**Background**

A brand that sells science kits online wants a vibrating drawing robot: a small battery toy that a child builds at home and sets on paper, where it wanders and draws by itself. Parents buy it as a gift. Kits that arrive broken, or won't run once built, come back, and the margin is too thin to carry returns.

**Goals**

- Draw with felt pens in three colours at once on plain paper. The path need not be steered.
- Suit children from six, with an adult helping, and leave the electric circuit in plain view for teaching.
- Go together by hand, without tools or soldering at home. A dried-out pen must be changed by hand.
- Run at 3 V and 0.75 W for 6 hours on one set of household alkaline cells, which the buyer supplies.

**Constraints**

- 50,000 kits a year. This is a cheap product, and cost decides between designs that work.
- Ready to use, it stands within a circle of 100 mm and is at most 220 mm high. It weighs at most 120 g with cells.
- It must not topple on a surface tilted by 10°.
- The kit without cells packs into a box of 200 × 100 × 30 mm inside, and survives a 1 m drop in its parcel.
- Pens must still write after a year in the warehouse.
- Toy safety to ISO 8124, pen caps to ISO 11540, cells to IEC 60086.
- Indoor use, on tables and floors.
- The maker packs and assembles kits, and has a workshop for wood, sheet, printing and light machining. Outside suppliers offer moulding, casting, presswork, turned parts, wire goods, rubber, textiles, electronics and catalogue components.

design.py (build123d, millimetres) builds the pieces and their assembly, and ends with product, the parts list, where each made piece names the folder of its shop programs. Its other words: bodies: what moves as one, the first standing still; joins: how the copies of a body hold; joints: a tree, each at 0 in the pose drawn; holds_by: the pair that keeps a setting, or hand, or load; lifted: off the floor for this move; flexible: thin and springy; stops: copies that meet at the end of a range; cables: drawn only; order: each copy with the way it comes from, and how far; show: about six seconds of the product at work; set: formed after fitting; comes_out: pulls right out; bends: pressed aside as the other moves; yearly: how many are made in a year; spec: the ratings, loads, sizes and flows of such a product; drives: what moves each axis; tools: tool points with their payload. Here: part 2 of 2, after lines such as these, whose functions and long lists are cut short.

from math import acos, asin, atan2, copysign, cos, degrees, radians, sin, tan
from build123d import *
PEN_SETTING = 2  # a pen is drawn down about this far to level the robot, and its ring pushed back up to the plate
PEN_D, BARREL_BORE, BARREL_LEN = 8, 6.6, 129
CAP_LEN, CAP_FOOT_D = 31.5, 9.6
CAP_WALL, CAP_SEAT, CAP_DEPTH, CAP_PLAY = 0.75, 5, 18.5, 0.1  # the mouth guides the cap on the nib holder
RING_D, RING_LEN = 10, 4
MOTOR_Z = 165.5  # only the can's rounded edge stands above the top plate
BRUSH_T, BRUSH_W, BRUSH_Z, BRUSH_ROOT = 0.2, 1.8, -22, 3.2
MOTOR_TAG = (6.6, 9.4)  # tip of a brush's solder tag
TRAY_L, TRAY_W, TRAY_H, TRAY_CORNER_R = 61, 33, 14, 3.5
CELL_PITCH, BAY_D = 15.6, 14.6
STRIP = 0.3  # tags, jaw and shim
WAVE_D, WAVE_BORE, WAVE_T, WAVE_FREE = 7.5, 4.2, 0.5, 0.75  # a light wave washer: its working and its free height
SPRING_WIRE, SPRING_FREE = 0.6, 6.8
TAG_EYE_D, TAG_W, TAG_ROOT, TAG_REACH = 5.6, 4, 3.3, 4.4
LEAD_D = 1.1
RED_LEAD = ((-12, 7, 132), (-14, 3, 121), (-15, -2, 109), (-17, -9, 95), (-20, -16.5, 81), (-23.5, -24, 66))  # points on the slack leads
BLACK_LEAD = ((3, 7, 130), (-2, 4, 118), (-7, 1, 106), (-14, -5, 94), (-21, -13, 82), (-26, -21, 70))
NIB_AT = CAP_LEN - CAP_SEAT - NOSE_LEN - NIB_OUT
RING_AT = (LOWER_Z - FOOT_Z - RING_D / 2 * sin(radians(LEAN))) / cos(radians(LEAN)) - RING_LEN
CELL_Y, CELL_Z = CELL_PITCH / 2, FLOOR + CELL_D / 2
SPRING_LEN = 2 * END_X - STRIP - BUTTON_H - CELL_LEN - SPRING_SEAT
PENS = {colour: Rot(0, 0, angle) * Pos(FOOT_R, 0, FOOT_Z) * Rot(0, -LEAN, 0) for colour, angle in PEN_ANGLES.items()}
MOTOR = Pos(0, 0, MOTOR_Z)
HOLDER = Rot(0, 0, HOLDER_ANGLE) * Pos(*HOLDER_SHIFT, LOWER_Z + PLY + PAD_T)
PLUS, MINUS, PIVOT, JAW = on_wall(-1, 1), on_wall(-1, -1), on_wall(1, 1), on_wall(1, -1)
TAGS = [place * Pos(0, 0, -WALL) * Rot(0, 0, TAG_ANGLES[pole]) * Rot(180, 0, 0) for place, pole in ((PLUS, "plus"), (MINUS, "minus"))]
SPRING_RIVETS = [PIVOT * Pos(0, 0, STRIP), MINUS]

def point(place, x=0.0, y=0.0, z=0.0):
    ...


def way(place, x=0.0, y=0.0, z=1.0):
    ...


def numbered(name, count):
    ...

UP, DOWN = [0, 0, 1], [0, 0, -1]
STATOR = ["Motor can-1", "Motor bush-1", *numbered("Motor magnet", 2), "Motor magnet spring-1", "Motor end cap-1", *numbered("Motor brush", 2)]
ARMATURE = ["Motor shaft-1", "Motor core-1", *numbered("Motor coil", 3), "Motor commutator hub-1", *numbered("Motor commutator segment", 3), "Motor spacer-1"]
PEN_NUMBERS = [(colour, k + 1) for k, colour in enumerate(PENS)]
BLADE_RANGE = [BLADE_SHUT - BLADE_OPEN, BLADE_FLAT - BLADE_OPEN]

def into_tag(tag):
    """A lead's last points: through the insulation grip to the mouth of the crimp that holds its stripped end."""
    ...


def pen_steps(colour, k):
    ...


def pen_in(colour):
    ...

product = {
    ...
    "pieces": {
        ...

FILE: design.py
        "Cell spring": {"bought": f"conical AA battery contact spring with rivet eye, {SPRING_WIRE} wire, {SPRING_FREE} free, 6 N at {SPRING_LEN:.1f}", "material": "spring steel", "finish": "nickel", "grams": 0.16, "flexible": True},
        "Lead tag": {"folder": "lead_tag", "material": "brass C260", "finish": "tin", "set": True},
        "Pivot shim": {"folder": "pivot_shim", "material": "brass C260", "finish": "brass"},
        "Switch blade": {"folder": "switch_blade", "material": "brass C260", "finish": "brass"},
        "Wave washer": {"bought": f"wave spring washer {WAVE_BORE} x {WAVE_D} x 0.15, two waves, {WAVE_FREE} free, 9 N at {WAVE_T}", "material": "spring steel", "finish": "nickel", "grams": 0.04},
        "Switch jaw": {"folder": "switch_jaw", "material": "phosphor bronze", "finish": "bronze", "flexible": True},
        "Cell": {"bought": "CELL AA", "finish": "#26262a plastic", "grams": 23},
    },
    "bodies": {
        "frame": ["Lower plate-1"],
        "rotor": [*ARMATURE, "Eccentric arm-1"],
        "blade": ["Switch blade-1"],
        **{f"{colour.lower()} pen": [f"{colour} barrel-1", f"{colour} nib-1", f"Nib holder-{k}", f"Ink reservoir-{k}", f"End plug-{k}", f"Ring-{k}"] for colour, k in PEN_NUMBERS},
        **{f"{colour.lower()} cap": [f"{colour} cap-1"] for colour in PENS},
    },
    # Teeth, barbs, beads, rings and the arm's hub give when fitted; they are drawn at their free size
    "joins": [
        ["Motor can-1", "Top plate-1", "press"],
        ["Eccentric arm-1", "Motor shaft-1", "press"],
        # The pads are double-sided tape and stick by their own adhesive; no glue is applied
        *[[pad, other, "glue"] for pad in numbered("Tape pad", 2) for other in ("Lower plate-1", "Holder tray-1")],
        *[[pad, other, "glue"] for pad in numbered("Cover pad", 3) for other in ("Top plate-1", "Arm cover-1")],
        *[[f"{piece}-{k}", f"{colour} barrel-1", "press"] for colour, k in PEN_NUMBERS for piece in ("Nib holder", "End plug", "Ring")],
        *[[f"{colour} nib-1", f"Nib holder-{k}", "press"] for colour, k in PEN_NUMBERS],
        ["Contact rivet-1", "Lead tag-1", "stake"],
        ["Spring rivet-2", "Lead tag-2", "stake"],
        ["Contact rivet-2", "Holder tray-1", "stake"],
        ["Spring rivet-1", "Holder tray-1", "stake"],
        *[[f"Cell spring-{k}", f"Spring rivet-{k}", "stake"] for k in (1, 2)],
        *[[cell, "Holder tray-1", "snap"] for cell in numbered("Cell", 2)],
    ],
    "joints": [
        {"name": "motor", "type": "hinge", "on": "frame", "moves": "rotor", "at": [0, 0, MOTOR_Z], "axis": UP},
        {"name": "switch", "type": "hinge", "on": "frame", "moves": "blade", "at": point(PIVOT, z=STRIP), "axis": way(PIVOT), "range": BLADE_RANGE, "holds_by": ["Wave washer-1", "Switch blade-1"]},
        *[{"name": f"{colour.lower()} pen setting", "type": "slide", "on": "frame", "moves": f"{colour.lower()} pen", "at": point(PENS[colour], z=RING_AT + RING_LEN / 2), "axis": way(PENS[colour], z=-1),
           "range": [0, BARREL_LEN], "comes_out": True, "lifted": True, "holds_by": [f"End plug-{k}", "Top plate-1"]} for colour, k in PEN_NUMBERS],
        *[{"name": f"{colour.lower()} cap off", "type": "slide", "on": f"{colour.lower()} pen", "moves": f"{colour.lower()} cap", "at": point(PENS[colour], z=CAP_LEN), "axis": way(PENS[colour], z=-1),
           "range": [0, CAP_DEPTH], "comes_out": True, "lifted": True, "holds_by": [f"{colour} cap-1", f"Nib holder-{k}"]} for colour, k in PEN_NUMBERS],
    ],
    "stops": [
        {"joint": "switch", "at": BLADE_RANGE[0], "between": ["Switch blade-1", "Contact rivet-2"]},
        {"joint": "switch", "at": BLADE_RANGE[1], "between": ["Switch blade-1", "Holder tray-1"]},
        *[{"joint": f"{colour.lower()} pen setting", "at": 0, "between": [f"End plug-{k}", "Top plate-1"]} for colour, k in PEN_NUMBERS],
        *[{"joint": f"{colour.lower()} cap off", "at": 0, "between": [f"{colour} cap-1", f"Nib holder-{k}"]} for colour, k in PEN_NUMBERS],
    ],
    "bends": [["Switch jaw-1", "Switch blade-1"]],
    "drives": [{"joint": "motor", "by": ["Motor can-1", "Motor shaft-1"], "rated": 0.0008, "peak": 0.0029, "speed": 6400 * 6}],
    "tools": [{"on": f"{colour} nib-1", "at": point(pen, z=NIB_AT), "payload_kg": 0} for colour, pen in PENS.items()],  # it carries nothing but itself
    # Supply: one rail of 3 V from the two AA cells in series; 0.25 A running, under 1 A stalled; the leads are 26 AWG, 7 strands of 0.16, good for 2 A.
    # Loop: Cell-1 plus, Contact rivet-1, Lead tag-1, red lead, Motor brush-2, armature, Motor brush-1, black lead, Lead tag-2,
    # Spring rivet-2, Cell spring-2, Cell-2, Contact rivet-2, jaw, blade, wave washer, Spring rivet-1, Cell spring-1, Cell-1 minus.
    # The knife switch is the only control and the stop; there is no driver, brake, encoder or sensor, and no fuse: it takes alkaline cells only.
    "cables": [
        {"d": LEAD_D, "finish": "#a01c1c plastic", "through": [
            ["frame", point(MOTOR, -MOTOR_TAG[0], MOTOR_TAG[1], BRUSH_Z), [-0.7, 0, -0.7]],
            *[["frame", list(spot)] for spot in RED_LEAD],
            *into_tag(TAGS[0])]},
        {"d": LEAD_D, "finish": "black plastic", "through": [
            ["frame", point(MOTOR, *MOTOR_TAG, BRUSH_Z), DOWN],
            *[["frame", list(spot)] for spot in BLACK_LEAD],
            ["frame", point(HOLDER, -TRAY_L / 2 - 1.2, CELL_Y + 6.5, TRAY_H - 4), DOWN],
            ["frame", point(HOLDER, -TRAY_L / 2 - 1.2, CELL_Y, CELL_Z - TAG_REACH), way(HOLDER, y=-1, z=0)],
            *into_tag(TAGS[1])]},
    ],
    "order": [
        *[{"group": f"minus contact {k + 1}", "steps": [
            {"put": [f"Cell spring-{k + 1}"]},
            {"put": [f"Spring rivet-{k + 1}"], "from": way(place, z=-1), "travel": 5}]} for k, place in enumerate(SPRING_RIVETS)],
        {"group": "holder", "steps": [
            {"put": ["Holder tray-1"]},
            {"put": numbered("Lead tag", 2), "from": way(PLUS, z=-1), "travel": 5},
            {"put": ["Contact rivet-1"], "from": way(PLUS), "travel": 8},
            {"put": ["@minus contact 2"], "from": way(MINUS), "travel": 8},
            {"put": ["Switch jaw-1", "Pivot shim-1"], "from": way(PIVOT), "travel": 5},
            {"put": ["Contact rivet-2"], "from": way(PIVOT), "travel": 8},
            {"put": ["Switch blade-1"], "from": way(PIVOT), "travel": 5},
            {"put": ["Wave washer-1"], "from": way(PIVOT), "travel": 5},
            {"put": ["@minus contact 1"], "from": way(PIVOT), "travel": 8}]},
        {"group": "drive", "steps": [
            {"put": ["Top plate-1"]},
            {"put": [*STATOR, *ARMATURE], "from": DOWN, "travel": 30},
            {"put": ["Eccentric arm-1"], "from": UP, "travel": 10},
            {"put": numbered("Cover pad", 3), "from": UP, "travel": 10},
            {"put": ["Arm cover-1"], "from": UP, "travel": 30}]},
        *[pen_steps(colour, k) for colour, k in PEN_NUMBERS],
        {"put": ["Lower plate-1"]},
        {"put": numbered("Tape pad", 2), "from": UP, "travel": 10},
        {"put": ["@holder"], "from": UP, "travel": 20},
        pen_in("Yellow"),
        {"put": ["@drive"], "from": way(PENS["Yellow"]), "travel": 25},
        pen_in("Red"),
        pen_in("Blue"),
        {"put": ["Cell-1"], "path": [[0, 0, BAY_D + 1], way(HOLDER, y=-CELL_Y, z=0), way(HOLDER, x=-TRAY_L, z=0)]},
        {"put": ["Cell-2"], "path": [[0, 0, BAY_D + 1], way(HOLDER, x=-TRAY_L, z=0)]},
    ],
    "show": [
        {"move": {f"{colour.lower()} cap off": CAP_DEPTH for colour in PENS}, "seconds": 0.8},
        {"move": {f"{colour.lower()} pen setting": PEN_SETTING for colour in PENS}, "seconds": 0.4},
        {"move": {f"{colour.lower()} pen setting": 0 for colour in PENS}, "seconds": 0.4},
        {"move": {"switch": BLADE_RANGE[0]}, "seconds": 0.8},
        {"move": {"motor": 3600}, "seconds": 3, "steady": True},
        {"move": {"switch": 0}, "seconds": 0.6},
    ],
    "spec": {"size": [None, None, 185], "grams": 103, "volts": 3, "watts": 0.75, "run_hours": 6},
}
